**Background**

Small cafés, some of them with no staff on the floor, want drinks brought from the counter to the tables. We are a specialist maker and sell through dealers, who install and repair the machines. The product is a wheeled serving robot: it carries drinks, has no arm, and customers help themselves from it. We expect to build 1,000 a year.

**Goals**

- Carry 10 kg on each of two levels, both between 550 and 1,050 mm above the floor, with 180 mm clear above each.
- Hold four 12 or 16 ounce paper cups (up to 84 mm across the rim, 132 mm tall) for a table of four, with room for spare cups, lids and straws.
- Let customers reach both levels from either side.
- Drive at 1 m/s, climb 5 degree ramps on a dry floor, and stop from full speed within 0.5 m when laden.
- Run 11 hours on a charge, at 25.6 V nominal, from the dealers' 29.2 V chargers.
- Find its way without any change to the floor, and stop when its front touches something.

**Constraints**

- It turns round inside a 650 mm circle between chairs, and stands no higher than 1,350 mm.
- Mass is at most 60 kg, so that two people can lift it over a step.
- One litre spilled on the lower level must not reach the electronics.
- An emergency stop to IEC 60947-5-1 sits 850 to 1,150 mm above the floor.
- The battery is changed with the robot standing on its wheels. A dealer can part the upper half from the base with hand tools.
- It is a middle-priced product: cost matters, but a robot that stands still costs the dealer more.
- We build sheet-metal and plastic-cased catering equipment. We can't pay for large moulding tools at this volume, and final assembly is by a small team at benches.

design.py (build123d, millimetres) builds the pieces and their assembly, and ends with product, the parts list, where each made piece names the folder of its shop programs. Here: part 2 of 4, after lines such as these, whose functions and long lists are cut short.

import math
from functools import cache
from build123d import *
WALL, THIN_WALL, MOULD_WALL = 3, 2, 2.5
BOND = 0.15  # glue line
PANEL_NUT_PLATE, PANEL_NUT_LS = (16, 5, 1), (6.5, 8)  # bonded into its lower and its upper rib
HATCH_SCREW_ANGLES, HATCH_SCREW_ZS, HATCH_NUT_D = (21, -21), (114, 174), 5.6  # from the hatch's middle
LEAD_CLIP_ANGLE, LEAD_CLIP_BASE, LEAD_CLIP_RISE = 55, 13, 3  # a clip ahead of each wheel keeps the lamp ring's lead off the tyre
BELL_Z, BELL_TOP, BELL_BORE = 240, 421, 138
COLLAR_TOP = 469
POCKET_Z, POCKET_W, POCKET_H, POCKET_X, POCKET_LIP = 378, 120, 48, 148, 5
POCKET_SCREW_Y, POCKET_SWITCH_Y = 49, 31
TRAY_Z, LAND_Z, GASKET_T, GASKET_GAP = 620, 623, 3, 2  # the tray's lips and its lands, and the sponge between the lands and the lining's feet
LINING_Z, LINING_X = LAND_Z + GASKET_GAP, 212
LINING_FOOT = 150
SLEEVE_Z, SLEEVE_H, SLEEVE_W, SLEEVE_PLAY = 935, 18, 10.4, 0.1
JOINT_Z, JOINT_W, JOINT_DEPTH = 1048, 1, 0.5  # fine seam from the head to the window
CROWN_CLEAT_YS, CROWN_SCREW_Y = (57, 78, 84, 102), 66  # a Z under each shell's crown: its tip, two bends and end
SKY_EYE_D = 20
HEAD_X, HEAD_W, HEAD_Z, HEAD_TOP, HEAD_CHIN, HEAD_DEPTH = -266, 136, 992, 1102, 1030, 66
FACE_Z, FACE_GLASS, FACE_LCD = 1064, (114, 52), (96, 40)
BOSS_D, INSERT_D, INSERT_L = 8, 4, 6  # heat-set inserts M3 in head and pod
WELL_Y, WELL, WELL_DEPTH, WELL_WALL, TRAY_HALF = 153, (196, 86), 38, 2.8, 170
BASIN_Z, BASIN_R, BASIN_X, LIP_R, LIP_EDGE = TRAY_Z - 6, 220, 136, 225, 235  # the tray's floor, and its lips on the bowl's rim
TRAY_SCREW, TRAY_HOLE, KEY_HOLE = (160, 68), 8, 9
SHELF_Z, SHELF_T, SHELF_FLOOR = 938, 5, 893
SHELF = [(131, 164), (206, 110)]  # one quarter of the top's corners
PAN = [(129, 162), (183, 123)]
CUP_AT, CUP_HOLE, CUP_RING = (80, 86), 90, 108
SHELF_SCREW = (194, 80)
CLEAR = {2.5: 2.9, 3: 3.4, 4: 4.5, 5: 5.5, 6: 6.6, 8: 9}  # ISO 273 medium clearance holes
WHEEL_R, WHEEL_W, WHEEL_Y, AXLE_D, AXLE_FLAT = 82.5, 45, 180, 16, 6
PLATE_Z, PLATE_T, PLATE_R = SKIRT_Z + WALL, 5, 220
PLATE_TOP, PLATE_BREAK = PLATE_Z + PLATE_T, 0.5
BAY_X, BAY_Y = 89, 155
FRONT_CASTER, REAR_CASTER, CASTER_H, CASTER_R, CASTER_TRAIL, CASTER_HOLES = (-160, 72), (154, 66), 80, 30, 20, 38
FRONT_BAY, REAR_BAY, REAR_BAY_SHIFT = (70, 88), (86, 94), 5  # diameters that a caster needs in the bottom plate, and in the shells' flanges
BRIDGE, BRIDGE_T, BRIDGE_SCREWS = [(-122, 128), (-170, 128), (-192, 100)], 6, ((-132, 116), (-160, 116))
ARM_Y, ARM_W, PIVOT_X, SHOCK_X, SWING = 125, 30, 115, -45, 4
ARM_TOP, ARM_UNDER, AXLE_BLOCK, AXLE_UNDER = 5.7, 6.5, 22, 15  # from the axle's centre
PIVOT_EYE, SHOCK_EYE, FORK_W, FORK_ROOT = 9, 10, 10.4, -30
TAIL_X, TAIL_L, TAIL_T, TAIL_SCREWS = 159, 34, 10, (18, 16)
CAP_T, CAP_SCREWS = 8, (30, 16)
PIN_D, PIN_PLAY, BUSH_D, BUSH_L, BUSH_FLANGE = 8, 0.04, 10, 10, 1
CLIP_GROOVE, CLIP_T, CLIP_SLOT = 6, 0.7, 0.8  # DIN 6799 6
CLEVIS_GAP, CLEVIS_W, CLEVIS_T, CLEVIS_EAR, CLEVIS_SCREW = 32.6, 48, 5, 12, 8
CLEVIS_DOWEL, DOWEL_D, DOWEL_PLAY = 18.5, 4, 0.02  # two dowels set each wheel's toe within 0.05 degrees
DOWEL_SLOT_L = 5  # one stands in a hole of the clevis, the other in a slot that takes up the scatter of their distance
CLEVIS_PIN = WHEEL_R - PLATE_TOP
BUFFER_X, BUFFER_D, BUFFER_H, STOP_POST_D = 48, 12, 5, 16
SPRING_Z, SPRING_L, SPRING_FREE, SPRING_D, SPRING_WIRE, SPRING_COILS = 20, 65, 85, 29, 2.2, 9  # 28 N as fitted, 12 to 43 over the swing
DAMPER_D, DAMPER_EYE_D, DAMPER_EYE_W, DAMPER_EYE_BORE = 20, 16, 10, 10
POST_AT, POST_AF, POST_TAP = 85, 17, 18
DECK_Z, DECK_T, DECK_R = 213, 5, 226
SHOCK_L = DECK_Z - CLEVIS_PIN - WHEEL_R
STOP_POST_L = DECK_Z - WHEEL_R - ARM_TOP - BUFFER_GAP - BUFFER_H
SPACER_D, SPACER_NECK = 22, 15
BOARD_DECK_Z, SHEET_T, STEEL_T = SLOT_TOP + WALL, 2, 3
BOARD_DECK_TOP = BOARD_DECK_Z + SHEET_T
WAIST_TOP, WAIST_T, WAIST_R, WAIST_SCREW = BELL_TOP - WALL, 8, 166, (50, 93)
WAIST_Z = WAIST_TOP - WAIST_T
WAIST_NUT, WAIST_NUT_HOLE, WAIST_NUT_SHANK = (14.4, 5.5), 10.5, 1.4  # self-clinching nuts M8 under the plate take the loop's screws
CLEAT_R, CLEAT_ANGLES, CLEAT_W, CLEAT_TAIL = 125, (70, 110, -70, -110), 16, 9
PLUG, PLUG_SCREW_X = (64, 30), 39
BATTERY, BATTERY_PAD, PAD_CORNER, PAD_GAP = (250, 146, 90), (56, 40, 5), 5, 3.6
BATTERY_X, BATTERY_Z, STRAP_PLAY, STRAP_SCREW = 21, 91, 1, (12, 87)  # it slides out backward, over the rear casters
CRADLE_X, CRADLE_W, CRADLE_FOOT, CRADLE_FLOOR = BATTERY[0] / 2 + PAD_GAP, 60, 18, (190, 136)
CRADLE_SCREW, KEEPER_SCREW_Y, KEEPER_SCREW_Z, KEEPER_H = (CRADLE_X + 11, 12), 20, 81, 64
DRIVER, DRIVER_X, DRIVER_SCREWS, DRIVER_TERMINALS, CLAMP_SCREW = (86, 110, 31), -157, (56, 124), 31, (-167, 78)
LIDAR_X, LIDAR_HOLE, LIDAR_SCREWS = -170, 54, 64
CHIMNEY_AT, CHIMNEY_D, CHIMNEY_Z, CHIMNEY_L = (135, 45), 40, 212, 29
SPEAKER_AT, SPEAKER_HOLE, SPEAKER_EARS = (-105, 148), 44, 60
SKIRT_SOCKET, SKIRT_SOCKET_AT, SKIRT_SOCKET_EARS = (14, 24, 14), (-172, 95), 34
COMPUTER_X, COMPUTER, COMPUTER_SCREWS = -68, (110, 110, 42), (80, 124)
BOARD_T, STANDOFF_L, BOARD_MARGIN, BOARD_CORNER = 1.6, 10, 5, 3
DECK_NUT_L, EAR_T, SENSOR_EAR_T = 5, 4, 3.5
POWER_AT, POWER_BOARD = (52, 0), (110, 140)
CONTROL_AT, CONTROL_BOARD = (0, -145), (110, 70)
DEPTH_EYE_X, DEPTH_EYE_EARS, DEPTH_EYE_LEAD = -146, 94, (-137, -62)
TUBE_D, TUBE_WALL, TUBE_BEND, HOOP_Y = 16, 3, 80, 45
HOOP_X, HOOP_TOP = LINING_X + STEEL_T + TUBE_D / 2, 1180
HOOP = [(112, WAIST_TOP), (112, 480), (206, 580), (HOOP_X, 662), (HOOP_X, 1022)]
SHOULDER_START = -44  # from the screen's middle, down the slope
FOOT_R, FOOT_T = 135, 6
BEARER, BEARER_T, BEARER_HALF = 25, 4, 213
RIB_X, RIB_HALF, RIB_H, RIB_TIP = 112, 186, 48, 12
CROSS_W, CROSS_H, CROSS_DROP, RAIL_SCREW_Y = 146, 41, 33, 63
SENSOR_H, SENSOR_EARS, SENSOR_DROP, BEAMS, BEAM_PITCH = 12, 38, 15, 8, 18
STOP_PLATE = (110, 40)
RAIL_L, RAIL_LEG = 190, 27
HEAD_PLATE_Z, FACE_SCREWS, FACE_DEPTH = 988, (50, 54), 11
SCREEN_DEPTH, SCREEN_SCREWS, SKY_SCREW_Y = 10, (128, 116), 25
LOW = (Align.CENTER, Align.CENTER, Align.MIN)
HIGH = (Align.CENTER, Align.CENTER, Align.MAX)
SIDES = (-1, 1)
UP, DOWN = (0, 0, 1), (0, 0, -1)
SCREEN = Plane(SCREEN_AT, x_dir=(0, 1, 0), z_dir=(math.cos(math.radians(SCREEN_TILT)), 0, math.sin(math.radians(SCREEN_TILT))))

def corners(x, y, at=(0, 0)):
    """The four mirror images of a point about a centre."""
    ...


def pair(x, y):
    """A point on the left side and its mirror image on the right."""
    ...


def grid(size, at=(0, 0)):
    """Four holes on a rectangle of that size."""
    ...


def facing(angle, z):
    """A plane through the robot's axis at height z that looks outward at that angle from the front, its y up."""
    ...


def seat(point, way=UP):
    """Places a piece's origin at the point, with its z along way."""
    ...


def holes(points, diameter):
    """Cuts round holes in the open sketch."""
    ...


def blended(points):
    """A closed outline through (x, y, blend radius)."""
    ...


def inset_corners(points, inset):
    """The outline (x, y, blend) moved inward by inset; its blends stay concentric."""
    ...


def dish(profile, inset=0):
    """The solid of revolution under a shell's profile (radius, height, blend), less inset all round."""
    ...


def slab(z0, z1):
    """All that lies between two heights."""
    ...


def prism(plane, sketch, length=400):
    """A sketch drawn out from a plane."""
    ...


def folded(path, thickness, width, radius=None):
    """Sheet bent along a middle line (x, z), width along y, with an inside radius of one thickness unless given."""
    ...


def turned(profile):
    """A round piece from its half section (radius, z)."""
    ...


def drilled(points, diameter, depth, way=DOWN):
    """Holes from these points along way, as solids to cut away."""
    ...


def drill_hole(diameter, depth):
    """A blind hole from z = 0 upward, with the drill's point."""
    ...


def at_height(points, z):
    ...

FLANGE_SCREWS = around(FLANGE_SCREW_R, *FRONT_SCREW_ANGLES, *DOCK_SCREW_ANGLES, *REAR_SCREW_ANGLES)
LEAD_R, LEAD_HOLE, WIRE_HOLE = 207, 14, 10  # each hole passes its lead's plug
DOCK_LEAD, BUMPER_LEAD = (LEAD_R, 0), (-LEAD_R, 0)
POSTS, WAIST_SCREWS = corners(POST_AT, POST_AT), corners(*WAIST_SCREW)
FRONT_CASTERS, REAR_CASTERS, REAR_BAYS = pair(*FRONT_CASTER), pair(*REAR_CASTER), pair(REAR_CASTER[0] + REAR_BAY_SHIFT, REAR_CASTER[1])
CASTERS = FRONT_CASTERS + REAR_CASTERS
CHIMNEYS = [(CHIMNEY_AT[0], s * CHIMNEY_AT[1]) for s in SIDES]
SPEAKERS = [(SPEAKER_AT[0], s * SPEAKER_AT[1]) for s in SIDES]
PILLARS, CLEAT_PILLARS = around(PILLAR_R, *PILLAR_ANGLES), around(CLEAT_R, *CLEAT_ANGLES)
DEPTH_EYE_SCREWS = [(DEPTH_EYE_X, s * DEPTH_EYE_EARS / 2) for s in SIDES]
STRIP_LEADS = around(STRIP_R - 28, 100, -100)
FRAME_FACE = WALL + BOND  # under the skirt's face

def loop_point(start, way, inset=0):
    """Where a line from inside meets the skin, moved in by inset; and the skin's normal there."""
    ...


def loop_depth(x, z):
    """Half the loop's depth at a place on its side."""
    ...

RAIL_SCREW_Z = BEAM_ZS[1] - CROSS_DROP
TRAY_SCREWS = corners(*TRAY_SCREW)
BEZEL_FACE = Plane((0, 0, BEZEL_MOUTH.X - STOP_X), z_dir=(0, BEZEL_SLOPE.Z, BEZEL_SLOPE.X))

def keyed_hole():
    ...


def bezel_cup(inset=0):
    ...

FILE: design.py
@cache
def make_stop_bezel():
    """A shallow dish under the screen, with finger room round the stop button's head, which stands 6 proud of the loop"""
    with BuildPart() as bezel:
        add(bezel_cup())
        add([bezel_cup(MOULD_WALL), prism(Plane.XY, keyed_hole(), MOULD_WALL)], mode=Mode.SUBTRACT)
        split(bisect_by=BEZEL_FACE, keep=Keep.BOTTOM)
    return bezel.part


def cleat_path():
    """Middle line of a cleat: flat on the collar, then up along the inside of the bowl."""
    way = facing(CLEAT_ANGLES[0], 0).z_dir
    low, high = (loop_point((0, 0, COLLAR_TOP + rise), way, 1.5 * WALL + 0.2)[0] for rise in (0, 13))
    low, high = (Vector(p.dot(way), 0, p.Z) for p in (low, high))
    z = COLLAR_TOP + WALL / 2
    knee = low.X + (high.X - low.X) * (z - low.Z) / (high.Z - low.Z)
    return [(CLEAT_R - CLEAT_TAIL, z), (knee, z), (high.X, high.Z)]


@cache
def make_cleat():
    """Bonded to the bowl and screwed down on a pillar of the foot plate."""
    with BuildPart() as cleat:
        add(folded(cleat_path(), WALL, CLEAT_W))
        add(drilled([(CLEAT_R, 0, COLLAR_TOP + WALL)], CLEAR[4], WALL), mode=Mode.SUBTRACT)
    return cleat.part


def crown_cleat_path():
    """Middle line (y, z) of a crown cleat: flat under the camera plate, then up and along the inside of the crown."""
    low = [(y, SKY_Z - WALL / 2) for y in CROWN_CLEAT_YS[:2]]
    return low + [(y, loop_point((0, y, JOINT_Z), UP, 1.5 * WALL + BOND)[0].Z) for y in CROWN_CLEAT_YS[2:]]


@cache
def make_crown_cleat():
    """Bonded under a shell's crown and screwed to the camera plate from below."""
    with BuildPart() as cleat:
        add(folded(crown_cleat_path(), WALL, CLEAT_W))
        add(drilled([(CROWN_SCREW_Y, 0, SKY_Z)], CLEAR[3], WALL), mode=Mode.SUBTRACT)
    return cleat.part


BASIN = [(BASIN_R, BASIN_Z, 3), (LIP_R, TRAY_Z, 4), (LIP_EDGE + 8, TRAY_Z, 0), (LIP_EDGE + 8, LAND_Z + 20, 0)]
LANDS = [(BASIN_X, BASIN_Z, 3), (BASIN_X + LAND_Z - BASIN_Z, LAND_Z, 6), (300, LAND_Z, 0), (300, LAND_Z + 30, 0)]


def tray_body(plate=0, wall=0):
    """The tray's top as a solid, grown downward by these thicknesses: a basin between two lands, with a well toward each side."""
    with BuildPart() as body:
        with BuildSketch(Plane.XY.offset(BASIN_Z - plate)):
            with Locations((0, WELL_Y), (0, -WELL_Y)):
                RectangleRounded(*[size + 2 * wall for size in WELL], 25 + wall)
        extrude(amount=plate - wall - WELL_DEPTH, taper=5)
        fillet(body.edges().group_by(Axis.Z)[0], 6 + wall)
        lands = blended(inset_corners(LANDS + [(-x, z, blend) for x, z, blend in reversed(LANDS)], -plate))
        add(dish(BASIN, -plate) & prism(Plane.XZ.offset(-300), lands, 600))
        underside = max(body.faces().filter_by(Plane.XY), key=lambda f: len(f.inner_wires()))
        fillet([e for mouth in underside.inner_wires() for e in mouth.edges()], 5 - plate)
    return body.part


def tray_outline():
    with BuildSketch() as outline:
        Circle(LIP_EDGE)
        Rectangle(2 * TRAY_HALF, 600, mode=Mode.INTERSECT)
    return outline.sketch


@cache
def make_tray():
    """Its edge lies on the bowl's rim from land to land, and the lands stand above the lips: what basin and wells don't hold runs down the outside of the bowl."""
    with BuildPart() as tray:
        add(tray_body(WALL, WELL_WALL))
        add(prism(Plane.XY.offset(500), tray_outline(), LAND_Z + 1 - 500), mode=Mode.INTERSECT)
        add(tray_body(), mode=Mode.SUBTRACT)
        add(drilled(at_height(TRAY_SCREWS, LAND_Z), TRAY_HOLE, 5), mode=Mode.SUBTRACT)
        add(drilled(at_height(WAIST_SCREWS, BASIN_Z), KEY_HOLE, 5), mode=Mode.SUBTRACT)  # a long key reaches the foot screws here
    return tray.part


GASKET = [(x, round(loop_depth(x, LAND_Z))) for x in (LINING_FOOT, TRAY_HALF)]  # x and half width of its two long edges
GASKET_CORNERS = [(x, s * y, 1) for s in SIDES for x, y in GASKET[::-s]]


@cache
def make_foot_gasket():
    """Closed-cell sponge from rim to rim under a foot of the lining, drawn free; the tray's standoffs limit its squeeze to GASKET_GAP"""
    with BuildPart() as gasket:
        with BuildSketch():
            add(blended(GASKET_CORNERS))
            holes(pair(*TRAY_SCREW), TRAY_HOLE)
        extrude(amount=GASKET_T)
    return gasket.part


def octagon(quarter, blend):
    (x0, y0), (x1, y1) = quarter
    half = [(x1, y1), (x0, y0), (-x0, y0), (-x1, y1)]
    return [(s * x, s * y, blend) for s in (1, -1) for x, y in half]


CUPS, SHELF_SCREWS = corners(*CUP_AT), corners(*SHELF_SCREW)


@cache
def make_shelf_top():
    with BuildPart() as top:
        with BuildSketch(Plane.XY.offset(SHELF_Z - SHELF_T)):
            add(blended(octagon(SHELF, 14)))
            holes(CUPS, CUP_HOLE)
            holes(SHELF_SCREWS, CLEAR[4])
        extrude(amount=SHELF_T)
    return top.part


def pan_body(inset=0):
    with BuildPart() as body:
        with BuildSketch(Plane.XY.offset(SHELF_FLOOR + inset)):
            add(blended(inset_corners(octagon(PAN, 14), 2 + inset * 0.95)))
        extrude(amount=60, taper=-3)
        fillet(body.edges().group_by(Axis.Z)[0], 6 - inset)
    return body.part


@cache
def make_shelf_pan():
    with BuildPart() as pan:
        add(pan_body())
        add(pan_body(WALL), mode=Mode.SUBTRACT)
        add(slab(SHELF_FLOOR - 1, SHELF_Z - SHELF_T - BOND), mode=Mode.INTERSECT)
    return pan.part


@cache
def make_cup_ring():
    """Collar of a cup well; z = 0 lies on the shelf."""
    seat_r, rim = CUP_HOLE / 2 - BOND, CUP_RING / 2
    return turned([(seat_r - 2.1, -SHELF_T), (seat_r - 0.5, -SHELF_T), (seat_r - 0.06, 0.5 - SHELF_T), (seat_r, 0), (rim, 0), (rim, 1.6), (rim - 1.5, MOULD_WALL), (seat_r - 0.8, MOULD_WALL), (seat_r - 2, 1.3)])


# ---------------------------------------------------------------- chassis
BRIDGE_FEET = [(x, s * y) for s in SIDES for x, y in BRIDGE_SCREWS]
PIVOT_FEET, SHOCK_FEET, DOWELS = ([(x + k * half, s * ARM_Y) for s in SIDES for k in SIDES] for x, half in ((PIVOT_X, CLEVIS_SCREW), (SHOCK_X, CLEVIS_SCREW), (PIVOT_X, CLEVIS_DOWEL)))
BUFFERS = pair(BUFFER_X, ARM_Y)
SKIRT_SOCKETS = pair(*SKIRT_SOCKET_AT)
SKIRT_SOCKET_FEET = [(x, y + k * SKIRT_SOCKET_EARS / 2) for x, y in SKIRT_SOCKETS for k in SIDES]
CRADLE_FEET, STRAP_FEET = corners(*CRADLE_SCREW, (BATTERY_X, 0)), corners(*STRAP_SCREW)
DRIVER_FEET, CLAMP_FEET = grid(DRIVER_SCREWS, (DRIVER_X, 0)), [(CLAMP_SCREW[0], s * CLAMP_SCREW[1]) for s in SIDES]
LIDAR_FEET = grid((LIDAR_SCREWS, LIDAR_SCREWS), (LIDAR_X, 0))
COMPUTER_FEET = grid(COMPUTER_SCREWS, (COMPUTER_X, 0))
SPEAKER_FEET = [(x + k * SPEAKER_EARS / 2, y) for x, y in SPEAKERS for k in SIDES]
DECK_NUTS = COMPUTER_FEET + SPEAKER_FEET
SOCKET_FEET = [(k * PLUG_SCREW_X, 0) for k in SIDES]
POCKET_FEET = [(POCKET_X - 16, s * 25) for s in SIDES]
HOOP_FEET = corners(HOOP[0][0], HOOP_Y)
COUNTERSINK, CLINCH_HOLE = 11.2, 5.4  # ISO 10642 M5; self-clinching nut M4


def board_holes(size, at=(0, 0)):
    return grid([v - 2 * BOARD_MARGIN for v in size], at)


STANDOFFS = board_holes(POWER_BOARD, POWER_AT) + board_holes(CONTROL_BOARD, CONTROL_AT)


@cache
def bottom_plate_blank():
    with BuildSketch() as bays:
        for side in SIDES:
            add(blended([(x, side * y, 6) for x, y in ((-BAY_X, 250), (-BAY_X, BAY_Y), (-62, BAY_Y), (-62, 104), (34, 104), (34, BAY_Y), (BAY_X, BAY_Y), (BAY_X, 250))]))
    with BuildPart() as plate:
        with BuildSketch(Plane.XY.offset(PLATE_Z)):
            Circle(PLATE_R)
            add(bays.sketch, mode=Mode.SUBTRACT)
            holes(FRONT_CASTERS, FRONT_BAY[0])
            holes(REAR_BAYS, REAR_BAY[0])
            holes(POSTS, CLEAR[8])
            holes(PIVOT_FEET, CLEAR[5])
            holes(DOWELS, DOWEL_D)
            holes([DOCK_LEAD, BUMPER_LEAD], LEAD_HOLE)
            holes(FLANGE_SCREWS + STRAP_FEET + CRADLE_FEET, 4)
            holes(BRIDGE_FEET, 5)
        extrude(amount=PLATE_T)
    return plate.part


def open_edges(plate):
    """Of the bottom plate's underside: the outline with the wheels' bays, then the casters' openings."""
    underside = plate.faces().sort_by(Axis.Z)[0]
    return [underside.outer_wire(), *underside.inner_wires().sort_by(SortBy.LENGTH)[-len(CASTERS):]]


@cache
def make_bottom_plate():
    """The edges that a hand meets from below are broken."""
    with BuildPart() as plate:
        add(bottom_plate_blank())
        chamfer([e for wire in open_edges(plate.part) for e in wire.edges()], PLATE_BREAK)
    return plate.part


BRIDGE_TAPS = [p for at in FRONT_CASTERS for p in grid((CASTER_HOLES, CASTER_HOLES), at)]
BRIDGE_TOP = CASTER_H + BRIDGE_T


@cache
def make_caster_bridge():
    """Carries the front casters over their openings, and carries and cools the motor driver."""
    with BuildPart() as bridge:
        with BuildSketch(Plane.XY.offset(CASTER_H)):
            add(blended([(x, s * y, 6) for s in SIDES for x, y in BRIDGE[::-s]]))
            holes(BRIDGE_FEET, CLEAR[5])
            holes(BRIDGE_TAPS, 5)
            holes(DRIVER_FEET + CLAMP_FEET, 4)
        extrude(amount=BRIDGE_T)
    return bridge.part


BRIDGE_SPACER = (14, CLEAR[5], CASTER_H - PLATE_TOP)  # outside, bore, length


def plain_spacer(outside, bore, length):
    return turned([(bore / 2, 0), (outside / 2, 0), (outside / 2, length), (bore / 2, length)])


@cache
def make_bridge_spacer():
    return plain_spacer(*BRIDGE_SPACER)


CLEVIS_OUT = CLEVIS_GAP + 2 * CLEVIS_T
CLEVIS_PATH = [(s * (CLEVIS_GAP + CLEVIS_T) / 2, z) for s in SIDES for z in (CLEVIS_PIN + CLEVIS_EAR, CLEVIS_T / 2)[::-s]]
CLEVIS_TAPS, (CLEVIS_PILOT, CLEVIS_SLOT) = at_height(pair(0, CLEVIS_SCREW), CLEVIS_T), at_height(pair(0, CLEVIS_DOWEL), 0)
CLEVIS_EYES = [((s * CLEVIS_OUT / 2, 0, CLEVIS_PIN), (-s, 0, 0)) for s in SIDES]  # start and way
LEAD_IN = 0.5


def led_in(diameter, depth):
    """A hole from z = 0 upward, countersunk at its mouth."""
    return turned([(0, 0), (diameter / 2 + LEAD_IN, 0), (diameter / 2, LEAD_IN), (diameter / 2, depth), (0, depth)])


def dowel_slot():
    """As wide as the other dowel's hole, and in line with it."""
    with BuildSketch() as outline:
        with Locations(CLEVIS_SLOT):
            SlotOverall(DOWEL_SLOT_L, DOWEL_D + DOWEL_PLAY, rotation=90)
    return outline.sketch


@cache
def clevis_blank():
    with BuildPart() as clevis:
        add(folded(CLEVIS_PATH, CLEVIS_T, CLEVIS_W))
        fillet(clevis.edges().filter_by(Axis.X).group_by(Axis.Z)[-1], 9)
    return clevis.part


@cache
def make_clevis():
    """Holds an arm's pivot on the bottom plate and, turned over, a shock absorber under the scanner deck. It fits its dowels either way round."""
    with BuildPart() as clevis:
        add(clevis_blank())
        add([seat(at, way) * led_in(PIN_D, CLEVIS_T) for at, way in CLEVIS_EYES], mode=Mode.SUBTRACT)
        extrude(dowel_slot(), CLEVIS_T, mode=Mode.SUBTRACT)
        chamfer(clevis.faces().sort_by(Axis.Z)[0].inner_wires()[0].edges(), LEAD_IN)
        add([seat(CLEVIS_PILOT) * led_in(DOWEL_D + DOWEL_PLAY, CLEVIS_T), *drilled(CLEVIS_TAPS, 5, CLEVIS_T)], mode=Mode.SUBTRACT)
    return clevis.part


ARM_BORES = [(PIVOT_X, BUSH_D), (0, AXLE_D), (SHOCK_X, PIN_D)]
TAIL_UNDER, TAIL_END = BRIDGE_TOP - WHEEL_R, TAIL_X + TAIL_L / 2
TAIL_TOP, TAIL_HOLES = TAIL_UNDER + TAIL_T, grid(TAIL_SCREWS, (TAIL_X, 0))


@cache
def arm_outline():
    knee = TAIL_END - TAIL_L - 3  # the tail is cranked up over the outrigger at 45 degrees
    with BuildSketch() as outline:
        Polygon((SHOCK_X, -ARM_UNDER), (-AXLE_BLOCK - 9, -ARM_UNDER), (-AXLE_BLOCK, -AXLE_UNDER), (AXLE_BLOCK, -AXLE_UNDER), (AXLE_BLOCK + 9, -ARM_UNDER),
                (knee - TAIL_UNDER - ARM_UNDER, -ARM_UNDER), (knee, TAIL_UNDER), (TAIL_END, TAIL_UNDER), (TAIL_END, TAIL_TOP), (PIVOT_X - PIVOT_EYE, TAIL_TOP),
                (BUFFER_X + STOP_POST_D, ARM_TOP), (SHOCK_X, ARM_TOP), align=None)
        for x, radius in ((PIVOT_X, PIVOT_EYE), (SHOCK_X, SHOCK_EYE)):
            with Locations((x, 0)):
                Circle(radius)
        fillet([v for v in outline.vertices() if abs(v.Y) > 1 and v.X < TAIL_X], 6.5)
        fillet(outline.vertices().group_by(Axis.X)[-1], 2)
    return outline.sketch


@cache
def make_swing_arm():
    """The axle's centre is the origin; the axle's flat stands 0.3 above the arm, so that the cap clamps it."""
    with BuildPart() as arm:
        with BuildSketch(Plane.XZ):
            add(arm_outline())
            for x, diameter in ARM_BORES:
                holes([(x, 0)], diameter)
        extrude(amount=ARM_W / 2, both=True)
        chamfer([e for e in arm.edges().filter_by(GeomType.CIRCLE) if PIN_D / 2 - 0.1 < e.radius < BUSH_D / 2 + 0.1], LEAD_IN)
        with BuildSketch(Plane.XY):
            with Locations((FORK_ROOT - 20, 0)):
                SlotOverall(40, FORK_W)
        extrude(amount=20, both=True, mode=Mode.SUBTRACT)
        add(drilled(at_height(grid(CAP_SCREWS), ARM_TOP), 6, 30) + drilled(at_height(TAIL_HOLES, TAIL_TOP), CLEAR[6], TAIL_T), mode=Mode.SUBTRACT)
    return arm.part


OUTRIGGER_TAPS = [(grid((CASTER_HOLES, CASTER_HOLES)), 5), (grid(TAIL_SCREWS, (TAIL_X - REAR_CASTER[0], ARM_Y - REAR_CASTER[1])), 6)]


@cache
def make_outrigger():
    """Screwed under a swing arm's tail, it carries a rear caster about its origin; turned over, it serves the other side."""
    half, (x, y) = CASTER_HOLES / 2 + 7, (TAIL_X - REAR_CASTER[0], ARM_Y - REAR_CASTER[1])
    outline = [(-half, -half), (half, -half), (half, half), (x + TAIL_L / 2, y + ARM_W / 2), (x - TAIL_L / 2, y + ARM_W / 2), (x - TAIL_L / 2, half + 9), (-half, half)]
    with BuildPart() as outrigger:
        with BuildSketch():
            add(blended([(*p, 5) for p in outline]))
            for points, size in OUTRIGGER_TAPS:
                holes(points, size)
        extrude(amount=BRIDGE_T / 2, both=True)
    return outrigger.part


@cache
def make_axle_cap():
    with BuildPart() as cap:
        with BuildSketch():
            RectangleRounded(2 * AXLE_BLOCK + 4, ARM_W + 4, 4)
            holes(grid(CAP_SCREWS), CLEAR[6])
        extrude(amount=CAP_T)
    return cap.part


PIN_HEAD, PIN_HEAD_T, PIN_END, PIN_FLOAT = 12, 2.5, 2.5, 0.6


def grooved_pin(grip):
    """Head on z = 0, shank toward -z, with a groove for a DIN 6799 clip beyond the grip."""
    r, near = (PIN_D - PIN_PLAY) / 2, -grip - PIN_FLOAT
    far = near - CLIP_SLOT
    return turned([(0, far - PIN_END), (r - LEAD_IN, far - PIN_END), (r, far - PIN_END + LEAD_IN), (r, far), (CLIP_GROOVE / 2, far), (CLIP_GROOVE / 2, near), (r, near),
                   (r, 0), (PIN_HEAD / 2, 0), (PIN_HEAD / 2, PIN_HEAD_T - LEAD_IN), (PIN_HEAD / 2 - LEAD_IN, PIN_HEAD_T), (0, PIN_HEAD_T)])


@cache
def make_pivot_pin():
    return grooved_pin(CLEVIS_OUT)


@cache
def make_shock_pin():
    return grooved_pin(ARM_W)


EYE_SPACER, EYE_SPIGOT = (14, 8.1, 11), (DAMPER_EYE_BORE + 0.15, 4.8)  # outside, bore and length; diameter and length


@cache
def make_eye_spacer():
    """Pressed into the damper's upper eye, on which z = 0 lies; its chamfer leads the clevis over it."""
    (rim, bore), length, spigot, depth = (v / 2 for v in EYE_SPACER[:2]), EYE_SPACER[2], EYE_SPIGOT[0] / 2, EYE_SPIGOT[1]
    return turned([(bore, -depth), (spigot - 0.3, -depth), (spigot, 0.3 - depth), (spigot, 0), (rim, 0), (rim, length - 1), (rim - 1, length), (bore + LEAD_IN, length), (bore, length - LEAD_IN)])


@cache
def make_spring():
    """The room that its coils take as fitted"""
    return turned([(SPRING_D / 2 - SPRING_WIRE, 0), (SPRING_D / 2, 0), (SPRING_D / 2, SPRING_L), (SPRING_D / 2 - SPRING_WIRE, SPRING_L)])


SEAT_D, SEAT_T, PILOT_D, PILOT_L = 32, 6, 24, 3
SPANNER_HOLES, SPANNER_HOLE = [((s * SEAT_D / 2, 0, SEAT_T / 2), (-s, 0, 0)) for s in SIDES], (3, 3)  # start and way; diameter and depth


@cache
def make_spring_nut():
    """M20 x 1 on the damper's body: a pin spanner sets the spring's load, and a thin nut locks it. z = 0 bears on the spring."""
    with BuildPart() as nut:
        add(turned([(DAMPER_D / 2, -PILOT_L), (PILOT_D / 2 - LEAD_IN, -PILOT_L), (PILOT_D / 2, LEAD_IN - PILOT_L), (PILOT_D / 2, 0), (SEAT_D / 2, 0),
                    (SEAT_D / 2, SEAT_T - LEAD_IN), (SEAT_D / 2 - LEAD_IN, SEAT_T), (DAMPER_D / 2, SEAT_T)]))
        add([seat(at, way) * drill_hole(*SPANNER_HOLE) for at, way in SPANNER_HOLES], mode=Mode.SUBTRACT)
    return nut.part


def blind_thread(size, core, depth):
    """A tapped hole from z = 0 downward, with its lead-in and the drill's point."""
    drill = depth + 5
    return turned([(0, 0), (size / 2 + 0.3, 0), (size / 2, -0.3), (size / 2, -depth), (core / 2, -depth), (core / 2, -drill), (0, -drill - 0.3 * core)])


STOP_TAP = 13


@cache
def make_stop_post():
    """Hangs under the scanner deck with the buffer that ends the rise of the drive wheel."""
    with BuildPart() as post:
        Cylinder(STOP_POST_D / 2, STOP_POST_L, align=HIGH)
        chamfer(post.edges().filter_by(GeomType.CIRCLE), LEAD_IN)
        add(blind_thread(5, 4.2, STOP_TAP), mode=Mode.SUBTRACT)
    return post.part


LOWER_POST_L, UPPER_POST_L = DECK_Z - PLATE_TOP, WAIST_Z - BOARD_DECK_TOP


def hexagon_post(length):
    with BuildPart() as post:
        with BuildSketch():
            RegularPolygon(POST_AF / 2, 6, major_radius=False)
        extrude(amount=length)
        add([Pos(0, 0, length) * blind_thread(8, 6.8, POST_TAP), Rot(180, 0, 0) * blind_thread(8, 6.8, POST_TAP)], mode=Mode.SUBTRACT)
    return post.part


@cache
def make_lower_post():
    return hexagon_post(LOWER_POST_L)


@cache
def make_upper_post():
    return hexagon_post(UPPER_POST_L)


SPACER_L, SPACER_BORE = BOARD_DECK_Z - DECK_Z - DECK_T, 8.5


@cache
def make_slot_spacer():
    """Carries the load across the scanner's slot, and holds both liners by its shoulders."""
    neck, rim = SPACER_NECK / 2, SPACER_D / 2
    return turned([(SPACER_BORE / 2, 0), (neck - LEAD_IN, 0), (neck, LEAD_IN), (neck, WALL), (rim, WALL), (rim, SPACER_L - WALL), (neck, SPACER_L - WALL),
                   (neck, SPACER_L - LEAD_IN), (neck - LEAD_IN, SPACER_L), (SPACER_BORE / 2, SPACER_L)])


@cache
def make_scanner_deck():
    with BuildPart() as deck:
        with BuildSketch(Plane.XY.offset(DECK_Z)):
            Circle(DECK_R)
            RectangleRounded(150, 110, 25, mode=Mode.SUBTRACT)
            holes([(LIDAR_X, 0)], LIDAR_HOLE)
            holes(CHIMNEYS, CHIMNEY_D + 1)
            holes(POSTS, CLEAR[8])
            holes(LIDAR_FEET + SKIRT_SOCKET_FEET, 3)
        extrude(amount=DECK_T)
        with Locations(*at_height(SHOCK_FEET + BUFFERS, DECK_Z + DECK_T)):
            CounterSinkHole(CLEAR[5] / 2, COUNTERSINK / 2, counter_sink_angle=90)
    return deck.part


CHIMNEY_WALL = 2


@cache
def make_chimney():
    """Leads the cables across the slot, behind the scanner's field."""
    return turned([(CHIMNEY_D / 2 - CHIMNEY_WALL, 0), (CHIMNEY_D / 2, 0), (CHIMNEY_D / 2, CHIMNEY_L), (CHIMNEY_D / 2 - CHIMNEY_WALL, CHIMNEY_L)])


STANDOFF_D = 4.2


@cache
def make_electronics_deck():
    with BuildPart() as deck:
        with BuildSketch(Plane.XY.offset(BOARD_DECK_Z)):
            Circle(DECK_R)
            holes(SPEAKERS, SPEAKER_HOLE)
            holes(CHIMNEYS, CHIMNEY_D + 1)
            holes(POSTS, CLEAR[8])
            holes(STRIP_LEADS, LEAD_HOLE)
            holes(STANDOFFS + DECK_NUTS, STANDOFF_D)
        extrude(amount=SHEET_T)
    return deck.part


@cache
def make_waist_plate():
    with BuildPart() as plate:
        with BuildSketch(Plane.XY.offset(WAIST_Z)):
            Circle(WAIST_R)
            RectangleRounded(PLUG[0] + 1, PLUG[1] + 1, 4, mode=Mode.SUBTRACT)
            holes(POSTS, CLEAR[8])
            holes(WAIST_SCREWS, WAIST_NUT_HOLE)
            holes([DEPTH_EYE_LEAD], LEAD_HOLE)
            holes(CLEAT_PILLARS, 8)  # room for the pillars' studs
            holes(PILLARS + DEPTH_EYE_SCREWS + POCKET_FEET, 4)
            holes(SOCKET_FEET, 3)
        extrude(amount=WAIST_T)
    return plate.part


CRADLE_LEG = CRADLE_X - SHEET_T / 2
CRADLE_PATH = [(s * x, z) for s in SIDES for x, z in ((CRADLE_X + CRADLE_FOOT, PLATE_TOP + SHEET_T / 2), (CRADLE_LEG, PLATE_TOP + SHEET_T / 2), (CRADLE_LEG, BATTERY_Z - SHEET_T / 2))[::-s]]
CRADLE_NUTS = [((x, y, KEEPER_SCREW_Z), (math.copysign(1, x), 0, 0)) for x, y in corners(CRADLE_X - SHEET_T, KEEPER_SCREW_Y)]  # start and way
STRAP_W, STRAP_END = 44, STRAP_SCREW[1] + 10


@cache
def make_battery_cradle():
    """A table on the bottom plate, about the battery's middle, on which the battery slides; each leg takes a keeper."""
    with BuildPart() as cradle:
        add(folded(CRADLE_PATH, SHEET_T, CRADLE_W))
        fillet([e for e in cradle.edges().filter_by(Axis.Z) if abs(e.center().X) > CRADLE_X + CRADLE_FOOT - 1], 4)
        with BuildSketch(Plane.XY.offset(BATTERY_Z)):
            RectangleRounded(*CRADLE_FLOOR, 6)
        extrude(amount=-SHEET_T)
        add(drilled(at_height(corners(*CRADLE_SCREW), PLATE_TOP + SHEET_T), CLEAR[4], SHEET_T), mode=Mode.SUBTRACT)
        add([drilled([at], CLINCH_HOLE, SHEET_T, way)[0] for at, way in CRADLE_NUTS], mode=Mode.SUBTRACT)
    return cradle.part

KEEPER_HOLES, KEEPER_EDGE = [(s * KEEPER_SCREW_Y, 0) for s in SIDES], 7


@cache
def make_battery_keeper():
    """Screwed to a leg of the cradle, it presses a pad on the battery's end; its screws lie on y = 0."""
    with BuildPart() as keeper:
        with BuildSketch():
            with Locations((0, KEEPER_H / 2 - KEEPER_EDGE)):
                RectangleRounded(CRADLE_W, KEEPER_H, 4)
            holes(KEEPER_HOLES, CLEAR[4])
        extrude(amount=STEEL_T)
    return keeper.part


STRAP_LEG, STRAP_TOP = BATTERY[1] / 2 + STRAP_PLAY + SHEET_T / 2, BATTERY_Z + BATTERY[2] + STRAP_PLAY
STRAP_PATH = [(s * x, z + SHEET_T / 2) for s in SIDES for x, z in ((STRAP_END, PLATE_TOP), (STRAP_LEG, PLATE_TOP), (STRAP_LEG, STRAP_TOP))[::-s]]


@cache
def make_battery_strap():
    """A tunnel that guides the battery and keeps it down."""
    with BuildPart() as strap:
        add(folded(STRAP_PATH, SHEET_T, STRAP_W))
        fillet([e for e in strap.edges().filter_by(Axis.Z) if abs(e.center().X) > STRAP_END - 1], 4)
        add(drilled([(y, x, PLATE_TOP + SHEET_T) for x, y in STRAP_FEET], CLEAR[4], SHEET_T), mode=Mode.SUBTRACT)
    return strap.part


@cache
def make_battery_pad():
    """Foam, drawn free; the battery squeezes it to PAD_GAP."""
    with BuildPart() as pad:
        with BuildSketch():
            RectangleRounded(*BATTERY_PAD[:2], PAD_CORNER)
        extrude(amount=BATTERY_PAD[2])
    return pad.part


POCKET_PATH = [(POCKET_X - 25, WAIST_Z - STEEL_T / 2), (POCKET_X - STEEL_T / 2, WAIST_Z - STEEL_T / 2), (POCKET_X - STEEL_T / 2, POCKET_Z - 26)]
POCKET_NUTS = [(POCKET_X - STEEL_T, s * POCKET_SCREW_Y, POCKET_Z) for s in SIDES]


@cache
def make_pocket_bracket():
    """Backs the pocket's floor all round the switches."""
    with BuildPart() as bracket:
        add(folded(POCKET_PATH, STEEL_T, 2 * POCKET_SCREW_Y + 18))
        fillet(bracket.edges().filter_by(Axis.X).group_by(Axis.Z)[0], 5)
        with BuildSketch(Plane.YZ):
            with Locations((0, POCKET_Z)):
                RectangleRounded(2 * POCKET_SCREW_Y - 14, 34, 4)
        extrude(amount=200, mode=Mode.SUBTRACT)
        add(drilled(at_height(POCKET_FEET, WAIST_Z), CLEAR[4], STEEL_T) + drilled(POCKET_NUTS, CLINCH_HOLE, STEEL_T, (1, 0, 0)), mode=Mode.SUBTRACT)
    return bracket.part


def circuit_board(size):
    with BuildPart() as board:
        with BuildSketch():
            RectangleRounded(*size, BOARD_CORNER)
            holes(board_holes(size), 3.2)
        extrude(amount=BOARD_T)
    return board.part


# Sockets of the two boards, from each board's middle
POWER_SOCKETS = {"battery": (45, 48), "drive": (45, 12), "dock": (-46, 50), "charger": (-46, 32), "switch": (46, -16), "stop": (47, -36),
                 "computer": (-46, -12), "waist": (-46, -46), "control": (18, -63)}
CONTROL_SOCKETS = {"supply": (30.5, 28), "computer": (-38, 28), "waist": (-21, 28), "can": (-4, 28), "battery": (9.5, 28), "bumper": (48, 11), "left skirt": (48, -9), "right skirt": (-48, -9),
                   "left strip": (-11, -28), "right strip": (11, -28)}


@cache
def make_power_board():
    return circuit_board(POWER_BOARD)


@cache
def make_control_board():
    return circuit_board(CONTROL_BOARD)


# ---------------------------------------------------------------- the loop's frame: MIG welded in a jig, then powder coated
SCREEN_TUBE = SCREEN.offset(-SCREEN_DEPTH - STEEL_T - TUBE_D / 2)  # the hoops run straight behind the screen
SHOULDER = [SCREEN_TUBE.from_local_coords((0, v, 0)) for v in (SHOULDER_START, (HOOP_TOP - SCREEN_TUBE.origin.Z) / SCREEN.y_dir.Z)]
HOOP_HALF = HOOP + [(p.X, p.Z) for p in SHOULDER]
HOOP_PATH = HOOP_HALF + [(-x, z) for x, z in reversed(HOOP_HALF)]
HOOP_TAPS = [(s * HOOP_X, -TUBE_D / 2, SLEEVE_Z) for s in SIDES]  # drilled after welding, in a jig that stands on the foot plate


@cache
def make_hoop():
    with BuildPart() as hoop:
        with BuildLine(Plane.XZ):
            FilletPolyline(*HOOP_PATH, radius=TUBE_BEND)
        with BuildSketch(Plane.XY.offset(WAIST_TOP)):
            with Locations((HOOP[0][0], 0)):
                Circle(TUBE_D / 2)
                Circle(TUBE_D / 2 - TUBE_WALL, mode=Mode.SUBTRACT)
        sweep()
        add(drilled(HOOP_TAPS, 3, TUBE_D / 2, (0, 1, 0)), mode=Mode.SUBTRACT)
    return hoop.part


@cache
def make_foot_plate():
    """The whole loop lifts off with it after four screws. The heads of the post screws guide it, so that its plug meets the waist socket."""
    with BuildPart() as plate:
        with BuildSketch(Plane.XY.offset(WAIST_TOP)):
            Circle(FOOT_R)
            RectangleRounded(PLUG[0] + 1, PLUG[1] + 1, 4, mode=Mode.SUBTRACT)
            holes(SOCKET_FEET, 3)
            holes(CLEAT_PILLARS, 4)
            holes(POSTS, 14.5)
            holes(WAIST_SCREWS, CLEAR[8])
            holes(HOOP_FEET, TUBE_D + 0.2)
        extrude(amount=FOOT_T)
    return plate.part


BEARER_Y, BEARER_Z, TRAY_NUT_D = HOOP_Y + TUBE_D / 2, BASIN_Z - WALL, 7.1
TRAY_NUT_L = LINING_Z - BEARER_Z + BEARER_T
BEARER_HOLES = [(s * TRAY_SCREW[0], 0, TRAY_SCREW[1] - BEARER_Y) for s in SIDES]


@cache
def make_tray_bearer():
    """Angle 25 x 25 x 4 along x, its corner on the axis; the leg along z carries the tray's basin, and the lining's feet on two standoffs."""
    with BuildPart() as bearer:
        with BuildSketch(Plane.YZ):
            Polygon((0, 0), (BEARER, 0), (BEARER, BEARER_T), (BEARER_T, BEARER_T), (BEARER_T, BEARER), (0, BEARER), align=None)
        extrude(amount=BEARER_HALF, both=True)
        add(drilled(BEARER_HOLES, TRAY_NUT_D, BEARER_T, (0, 1, 0)), mode=Mode.SUBTRACT)
    return bearer.part


@cache
def make_tray_rib():
    """Stands across both bearers and carries the tray beside its wells; y = 0 is its top edge."""
    half = [(RIB_HALF, 0, 3), (RIB_HALF, -RIB_TIP, 3), (BEARER_Y + BEARER + 7, -RIB_H, 20)]
    with BuildPart() as rib:
        with BuildSketch():
            add(blended(half + [(-x, y, blend) for x, y, blend in reversed(half)]))
            with Locations(*[(s * (BEARER_Y + BEARER / 2 + 0.3), 0) for s in SIDES]):
                Rectangle(BEARER + 0.6, 2 * BEARER, mode=Mode.SUBTRACT)
        extrude(amount=STEEL_T)
    return rib.part


SENSOR_TAPS, RAIL_NUTS = [(s * SENSOR_EARS / 2, -SENSOR_DROP) for s in SIDES], [(s * RAIL_SCREW_Y, -CROSS_DROP) for s in SIDES]


@cache
def make_cross_plate():
    """Ties the hoops and carries a shelf rail and, above its top edge, a tray sensor whose middle is the origin."""
    with BuildPart() as plate:
        with BuildSketch():
            with Locations((0, -(SENSOR_H + CROSS_H + 1) / 2)):
                RectangleRounded(CROSS_W, CROSS_H, 4)
            holes(SENSOR_TAPS, 2.5)
            holes(RAIL_NUTS, CLINCH_HOLE)
        extrude(amount=STEEL_T)
    return plate.part


@cache
def make_head_plate():
    """Welded across the hoops, with a tongue between them for the head, whose display's middle is the origin."""
    foot, neck, top = HEAD_PLATE_Z - FACE_Z, HEAD_PLATE_Z + 24 - FACE_Z, FACE_SCREWS[1] / 2 + 8
    half = [(HOOP_Y + 12, foot, 3), (HOOP_Y + 12, neck, 3), (HOOP_Y - 12, neck, 3), (HOOP_Y - 12, top, 4)]
    with BuildPart() as plate:
        with BuildSketch():
            add(blended(half + [(-x, y, blend) for x, y, blend in reversed(half)]))
            holes(grid(FACE_SCREWS), CLEAR[3])
        extrude(amount=STEEL_T)
    return plate.part


@cache
def make_screen_plate():
    """An H across the hoops, with the pod's screws in its four ends."""
    with BuildPart() as plate:
        with BuildSketch():
            RectangleRounded(CROSS_W, SCREEN_SCREWS[1] + 14, 4)
            with Locations(*pair(0, SCREEN_SCREWS[1] / 2)):
                RectangleRounded(2 * HOOP_Y - 10, SCREEN_SCREWS[1] - 44, 8, mode=Mode.SUBTRACT)
            holes(grid(SCREEN_SCREWS), CLEAR[3])
        extrude(amount=STEEL_T)
    return plate.part


@cache
def make_stop_plate():
    """Takes a blow on the stop button to the hoops."""
    with BuildPart() as plate:
        with BuildSketch():
            RectangleRounded(*STOP_PLATE, 4)
            add(keyed_hole(), mode=Mode.SUBTRACT)
        extrude(amount=STEEL_T)
    return plate.part


SKY_TAPS, CROWN_TAPS, SKY_Z = pair(0, SKY_SCREW_Y), pair(0, CROWN_SCREW_Y), HOOP_TOP + TUBE_D / 2


@cache
def make_camera_plate():
    """Lies across the hoops. The ceiling camera hangs under it and comes out downward once the lining is out; its ends hold the shells' crowns."""
    with BuildPart() as plate:
        with BuildSketch():
            RectangleRounded(40, 2 * CROWN_SCREW_Y + 14, 4)
            holes([(0, 0)], SKY_EYE_D)
            holes(SKY_TAPS, 2.5)
            holes(CROWN_TAPS, 3)
        extrude(amount=STEEL_T)
    return plate.part


RAIL_X, RAIL_Z = LINING_X - WALL, SHELF_Z - SHELF_T
RAIL_PATH = [(RAIL_X - SHEET_T / 2, RAIL_Z - RAIL_LEG), (RAIL_X - SHEET_T / 2, RAIL_Z - SHEET_T / 2), (SHELF_SCREW[0] - 8.5, RAIL_Z - SHEET_T / 2)]
RAIL_HOLES = [(RAIL_X, s * RAIL_SCREW_Y, RAIL_SCREW_Z) for s in SIDES]
SHELF_NUTS = [(SHELF_SCREW[0], s * SHELF_SCREW[1], RAIL_Z) for s in SIDES]


@cache
def make_shelf_rail():
    with BuildPart() as rail:
        add(folded(RAIL_PATH, SHEET_T, RAIL_L))
        fillet(rail.edges().filter_by(Axis.X).group_by(Axis.Z)[0] + rail.edges().filter_by(Axis.Z).group_by(Axis.X)[0], 4)
        add(drilled(RAIL_HOLES, CLEAR[4], SHEET_T, (-1, 0, 0)) + drilled(SHELF_NUTS, CLINCH_HOLE, SHEET_T), mode=Mode.SUBTRACT)
    return rail.part


# ---------------------------------------------------------------- standard parts
PITCH = {3: 0.5, 4: 0.7, 8: 1.25}
SCREW_HEADS = {"ISO4762": {3: (5.5, 3), 4: (7, 4), 6: (10, 6), 8: (13, 8)}, "ISO7380": {2.5: (4.7, 1.4), 3: (5.7, 1.65), 4: (7.6, 2.2), 5: (9.5, 2.75), 8: (14, 4.4)}, "ISO10642": {5: (COUNTERSINK, 3.1)}}


@cache
def make_screw(standard, d, length):
    (across, high), r = SCREW_HEADS[standard][d], d / 2
    head = {"ISO4762": [(r, 0), (across / 2, 0), (across / 2, 0.9 * high), (0.45 * across, high), (0, high)],
            "ISO7380": [(r, 0), (across / 2, 0), (across / 2, 0.15 * high), (0.4 * across, 0.6 * high), (0.24 * across, high), (0, high)],
            "ISO10642": [(r, -high), (across / 2, 0), (0, 0)]}[standard]
    with BuildPart() as screw:
        add(turned([(0, -length), (0.8 * r, -length), (r, 0.2 * r - length), *head]))
        with BuildSketch(Plane.XY.offset(head[-1][1])):
            RegularPolygon(d * (0.4 if standard == "ISO4762" else 0.31), 6, major_radius=False)
        extrude(amount=-0.55 * high, mode=Mode.SUBTRACT)
    return screw.part


def sleeve(outside, bore, z0, z1):
    return turned([(bore / 2, z0), (outside / 2, z0), (outside / 2, z1), (bore / 2, z1)])


STUD_L = 55


@cache
def make_stud():
    return turned([(0, -STUD_L), (3.4, -STUD_L), (4, 0.6 - STUD_L), (4, 0), (0, 0)])


@cache
def make_clip():
    with BuildPart() as clip:
        with BuildSketch():
            Circle(6)
            Circle(CLIP_GROOVE / 2, mode=Mode.SUBTRACT)
            Polygon((0, -2.63), (2, -2.63), (7, -3.6), (7, 3.6), (2, 2.63), (0, 2.63), align=None, mode=Mode.SUBTRACT)
        extrude(amount=CLIP_T)
    return clip.part


@cache
def make_bush():
    bore, tight = PIN_D / 2 + 0.02, BUSH_D / 2 + 0.03
    return turned([(bore, BUSH_FLANGE - BUSH_L), (BUSH_D / 2 - 0.3, BUSH_FLANGE - BUSH_L), (tight, BUSH_FLANGE - BUSH_L + 0.5), (tight, 0), (7.5, 0), (7.5, BUSH_FLANGE - LEAD_IN), (7.5 - LEAD_IN, BUSH_FLANGE), (bore, BUSH_FLANGE)])


@cache
def make_buffer():
    return turned([(0, -BUFFER_H), (BUFFER_D / 2 - 0.95, -BUFFER_H), (BUFFER_D / 2, 0), (0, 0)])


@cache
def make_grommet():
    """Slit, so that it goes round its lead once the plug is through the hole; its lip seals on the lead."""
    bore, seat_r = 2, LEAD_HOLE / 2 + 0.2
    with BuildPart() as grommet:
        add(turned([(bore + 1, -PLATE_T), (seat_r - LEAD_IN, -PLATE_T), (seat_r, LEAD_IN - PLATE_T), (seat_r, 0), (seat_r + 1.5, 0), (seat_r + 1.5, 1.5), (bore, 1.5)]))
        Box(LEAD_HOLE, 0.1, 3 * PLATE_T, align=(Align.MIN, Align.CENTER, Align.CENTER), mode=Mode.SUBTRACT)
    return grommet.part


@cache
def make_dowel():
    r, length = DOWEL_D / 2, PLATE_T + CLEVIS_T
    return turned([(0, 0), (r - 0.4, 0), (r, 0.4), (r, length - 0.4), (r - 0.4, length), (0, length)])


@cache
def make_insert():
    return sleeve(INSERT_D, 3, -INSERT_L, 0)


HATCH_NUT_L, HATCH_NUT_FLANGE = FRAME_FACE + MOULD_WALL - THIN_WALL, (9, 2)


@cache
def make_hatch_nut():
    """Pressed into the frame from behind, up to its flange; the hatch bears on its end, which is z = 0."""
    body, rim, far = HATCH_NUT_D / 2, HATCH_NUT_FLANGE[0] / 2, -HATCH_NUT_L - HATCH_NUT_FLANGE[1]
    return turned([(2, far), (rim, far), (rim, -HATCH_NUT_L), (body, -HATCH_NUT_L), (body, -0.3), (body - 0.3, 0), (2, 0)])


@cache
def make_bonding_nut(length):
    """A threaded collar on a plate whose back is z = 0."""
    with BuildPart() as nut:
        Box(*PANEL_NUT_PLATE, align=LOW)
        add(turned([(0, 0), (PANEL_NUT_PLATE[1] / 2, 0), (3.5, 1), (3.5, length), (2, length), (2, 0.8), (0, 0.8)]))
        add(drilled([(0, 0, length)], 4, length - 0.8), mode=Mode.SUBTRACT)
    return nut.part


@cache
def make_blanking_plug():
    seat_r = KEY_HOLE / 2 + 0.2
    return turned([(0, -4), (seat_r - 0.8, -4), (seat_r, -3), (seat_r, 0), (seat_r + 1.3, 0), (seat_r + 0.8, 0.8), (0, 0.8)])


CLAMP_RISE = 9  # of the cable over the bridge


@cache
def make_cable_clamp():
    """Its screw is on the axis, and the motor's cable runs along y beside it."""
    reach = DRIVER_X - CLAMP_SCREW[0]
    with BuildPart() as clamp:
        with BuildSketch(Plane.XZ):
            add(blended([(5, 0, 0), (5, EAR_T, 0), (5.5 - reach, EAR_T, 0), (5.5 - reach, CLAMP_RISE + 5.5, 5), (-5.5 - reach, CLAMP_RISE + 5.5, 5), (-5.5 - reach, 0, 0)]))
            holes([(-reach, CLAMP_RISE)], 7)
        extrude(amount=5, both=True)
        add(drilled([(0, 0, EAR_T)], CLEAR[4], EAR_T), mode=Mode.SUBTRACT)
    return clamp.part


@cache
def make_lead_clip():
    """Stuck on by its base at z = 0; a lead of 3 runs along x under its hook."""
    with BuildPart() as clip:
        Box(LEAD_CLIP_BASE, LEAD_CLIP_BASE, 1, align=LOW)
        with BuildSketch(Plane.YZ):
            with Locations((0, LEAD_CLIP_RISE)):
                RectangleRounded(6, 6, 1.5)
                Circle(1.6, mode=Mode.SUBTRACT)
                Rectangle(4, 2, align=(Align.MIN, Align.CENTER), mode=Mode.SUBTRACT)
        extrude(amount=3, both=True)
    return clip.part


@cache
def make_waist_nut():
    across, high = WAIST_NUT
    return turned([(4, -WAIST_NUT_SHANK), (WAIST_NUT_HOLE / 2, -WAIST_NUT_SHANK), (WAIST_NUT_HOLE / 2, 0), (across / 2, 0), (across / 2, high), (4, high)])


@cache
def make_clinch_nut():
    return turned([(2, -0.9), (CLINCH_HOLE / 2, -0.9), (CLINCH_HOLE / 2, 0), (3.95, 0), (3.95, 2), (2, 2)])


@cache
def make_standoff(length, d=3, outside=STANDOFF_D):
    return sleeve(outside, d, 0, length)


@cache
def make_pillar(d, flats, length, stud):
    """Hexagon spacer with a stud below z = 0 and a thread in its top."""
    with BuildPart() as pillar:
        with BuildSketch():
            RegularPolygon(flats / 2, 6, major_radius=False)
        extrude(amount=length)
        Cylinder(d / 2, stud, align=HIGH)
        add(drilled([(0, 0, length)], d, PILLAR_TAP), mode=Mode.SUBTRACT)
    return pillar.part


PILLAR_TAP, COLLAR_PILLAR, FACE_PILLAR = 10, (4, 7, COLLAR_TOP - WALL - BELL_TOP, 10), (3, 5.5, -HEAD_X - FACE_DEPTH - LINING_X - STEEL_T, 6)


@cache
def make_thin_nut(d, flats, height=4):
    with BuildPart() as nut:
        with BuildSketch():
            RegularPolygon(flats / 2, 6, major_radius=False, rotation=30)
            Circle(d / 2, mode=Mode.SUBTRACT)
        extrude(amount=height)
    return nut.part


# ---------------------------------------------------------------- hub motor: z points outward from the tread's middle, the axle's flat toward +x
HUB_BEARINGS, AXLE_END, AXLE_SHOULDER = (-20, 6), -72, ARM_Y + ARM_W / 2 - WHEEL_Y  # two 6004, 20 x 42 x 12
STATOR_R, MAGNET_R, RIM_R, STACK, TEETH, POLES = 59, 63, 68, 20, 27, 30


@cache
def make_hub_stator():
    """Axle, carrier and laminations as one solid"""
    with BuildPart() as stator:
        add(turned([(4, AXLE_END), (AXLE_D / 2 - 0.8, AXLE_END), (AXLE_D / 2 - 0.01, AXLE_END + 0.8), (AXLE_D / 2 - 0.01, AXLE_SHOULDER), (10, AXLE_SHOULDER), (10, -8), (12.5, -8), (12.5, -3),
                    (36, -3), (36, -STACK / 2), (43, -STACK / 2), (43, STACK / 2), (36, STACK / 2), (36, 3), (12.5, 3), (12.5, 6), (10, 6), (10, 18), (0, 18), (0, -4), (4, -4)]))
        with Locations((AXLE_FLAT, 0, AXLE_SHOULDER + 3)):
            Box(5, AXLE_D + 4, 50, align=(Align.MIN, Align.CENTER, Align.MAX), mode=Mode.SUBTRACT)
        with BuildSketch():
            with PolarLocations(STATOR_R - 9, TEETH):
                Rectangle(17.6, 6)
        extrude(amount=STACK / 2, both=True)
    return stator.part


@cache
def make_hub_winding():
    with BuildPart() as winding:
        add(sleeve(112, 88, -14, 14))
        add(make_hub_stator(), mode=Mode.SUBTRACT)
    return winding.part


@cache
def make_hub_encoder():
    return sleeve(68, 52, 3, 7)


@cache
def make_hub_rotor():
    return turned([(10.5, -21), (RIM_R, -21), (RIM_R, 21), (0, 21), (0, 18.6), (18, 18.6), (18, 18), (21, 18), (21, 6), (24, 6), (25, 17), (MAGNET_R, 17), (MAGNET_R, -17),
                   (25, -17), (24, -8), (21, -8), (21, -20), (18, -20), (18, -20.3), (10.5, -20.3)])


@cache
def make_hub_magnets():
    with BuildPart() as magnets:
        with BuildSketch():
            Circle(MAGNET_R)
            Circle(STATOR_R + 0.7, mode=Mode.SUBTRACT)
            with PolarLocations(STATOR_R + 1, POLES):
                Rectangle(4, 1.5, mode=Mode.SUBTRACT)
        extrude(amount=STACK / 2, both=True)
    return magnets.part


@cache
def make_hub_inner_ring():
    """The balls between it and the outer ring are left out"""
    return sleeve(27.4, 20, 0, 12)


@cache
def make_hub_outer_ring():
    return sleeve(42, 27.5, 0, 12)


@cache
def make_hub_tyre():
    with BuildPart() as tyre:
        with BuildSketch(Plane.XZ):
            add(blended([(RIM_R, -WHEEL_W / 2, 0), (WHEEL_R, -WHEEL_W / 2, 11), (WHEEL_R, WHEEL_W / 2, 11), (RIM_R, WHEEL_W / 2, 0)]))
            with Locations((WHEEL_R, -6), (WHEEL_R, 6)):
                Rectangle(4, 2.5, mode=Mode.SUBTRACT)
        revolve(axis=Axis.Z)
        with PolarLocations(WHEEL_R, 30):
            with Locations((0, 0, -17), (0, 0, 17)):
                Box(7, 2.5, 14, mode=Mode.SUBTRACT)
    return tyre.part


# ---------------------------------------------------------------- damper and caster
DAMPER_Z, PISTON_Z, DAMPER_STROKE, DAMPER_THREAD = 46, 70, 20, (72, 102)  # from the lower eye


def damper_eye(z, bore):
    """Its corners are turned to 18.4, so that the nuts' M20 x 1 threads, 18.9 inside, pass over it."""
    with BuildPart() as eye:
        with BuildSketch(Plane.XZ):
            with Locations((0, z)):
                Circle(DAMPER_EYE_D / 2)
                Circle(bore / 2 + 0.01, mode=Mode.SUBTRACT)
        extrude(amount=DAMPER_EYE_W / 2, both=True)
        Cylinder(DAMPER_D / 2 - 0.8, 300, mode=Mode.INTERSECT)
    return eye.part


@cache
def make_damper_rod():
    with BuildPart() as rod:
        add(damper_eye(0, PIN_D))
        add(turned([(0, 5.5), (4, 5.5), (4, SPRING_Z - 3), (SEAT_D / 2, SPRING_Z - 3), (SEAT_D / 2, SPRING_Z), (PILOT_D / 2, SPRING_Z), (PILOT_D / 2, SPRING_Z + PILOT_L),
                    (3, SPRING_Z + PILOT_L), (3, PISTON_Z), (5.95, PISTON_Z), (5.95, PISTON_Z + 5), (0, PISTON_Z + 5)]))
    return rod.part


@cache
def make_damper_body():
    low, high = PISTON_Z - DAMPER_STROKE, PISTON_Z + 5 + DAMPER_STROKE
    with BuildPart() as body:
        add(damper_eye(SHOCK_L, DAMPER_EYE_BORE))
        add(turned([(3.03, DAMPER_Z), (DAMPER_D / 2, DAMPER_Z), (DAMPER_D / 2, DAMPER_THREAD[1]), (4, DAMPER_THREAD[1] + 2), (4, SHOCK_L - 6.5), (0, SHOCK_L - 6.5), (0, high), (6, high), (6, low), (3.03, low)]))
    return body.part


CASTER_PLATE_Z, CROWN_Z = CASTER_H - 2.5, CASTER_H - 12


@cache
def make_caster_plate():
    with BuildPart() as plate:
        with BuildSketch(Plane.XY.offset(CASTER_PLATE_Z)):
            RectangleRounded(CASTER_HOLES + 14, CASTER_HOLES + 14, 7)
            holes(grid((CASTER_HOLES, CASTER_HOLES)), CLEAR[5])
        extrude(amount=CASTER_H - CASTER_PLATE_Z)
        add(turned([(0, CROWN_Z - 3), (9, CROWN_Z - 3), (9, CROWN_Z - 0.05), (5, CROWN_Z - 0.05), (5, CROWN_Z + 3.05), (18, CROWN_Z + 3.05), (18, CASTER_PLATE_Z), (0, CASTER_PLATE_Z)]))
    return plate.part


@cache
def make_caster_fork():
    with BuildPart() as fork:
        add(sleeve(39, 10.1, CROWN_Z, CROWN_Z + 3))
        for y in (-11.5, 13.5):
            with BuildSketch(Plane.XZ.offset(y)):
                add(blended([(-13, CROWN_Z + 1, 0), (CASTER_TRAIL - 6, CASTER_R - 9, 7), (CASTER_TRAIL + 11, CASTER_R - 6, 7), (13, CROWN_Z + 1, 0)]))
            extrude(amount=-2)
        add(drilled([(CASTER_TRAIL, -14, CASTER_R)], 8, 28, (0, 1, 0)))
    return fork.part


@cache
def make_caster_wheel():
    with BuildPart() as wheel:
        with BuildSketch(Plane.XZ):
            add(blended([(4.04, -11.3, 0), (9, -11.3, 0), (11, -7, 0), (20, -7, 0), (21, -11, 0), (CASTER_R, -11, 6), (CASTER_R, 11, 6), (21, 11, 0), (20, 7, 0), (11, 7, 0), (9, 11.3, 0), (4.04, 11.3, 0)]))
        revolve(axis=Axis.Z)
    return wheel.part


# ---------------------------------------------------------------- supply, computer, sensors and lights


def cased(size, ears, feet, screw=3, flange=EAR_T):
    """A rounded case on a flange with holes, standing on z = 0."""
    with BuildPart() as unit:
        with BuildSketch():
            RectangleRounded(*ears, 3)
            holes(feet, CLEAR[screw])
        extrude(amount=flange)
        with BuildSketch():
            RectangleRounded(*size[:2], 3)
        extrude(amount=size[2])
    return unit.part


BATTERY_SOCKET, XT60_PITCH = (52, 64), 7.2  # y and height on the rear face: power on the right, data on the left
BATTERY_GRIP, BATTERY_FUSE = (60, 20, 8, 72), (52, 30)  # width, reach, thickness and height of its handle; y and height of its fuse's cap


@cache
def make_battery():
    """Its sockets, fuse and handle face the hatch."""
    back, (width, reach, thick, high) = BATTERY[0] / 2, BATTERY_GRIP
    with BuildPart() as battery:
        Box(*BATTERY, align=LOW)
        fillet(battery.edges(), 5)
        with BuildSketch(Plane.YZ.offset(back)):
            with Locations(*[(s * BATTERY_SOCKET[0], BATTERY_SOCKET[1]) for s in SIDES], BATTERY_FUSE):
                RectangleRounded(22, 12, 2)
        extrude(amount=3)
        with BuildSketch(Plane.XY.offset(high)):
            with Locations((back, 0)):
                RectangleRounded(2 * (reach + thick), width + 2 * thick, 12)
                RectangleRounded(2 * reach, width, 5, mode=Mode.SUBTRACT)
        extrude(amount=thick / 2, both=True)
    return battery.part
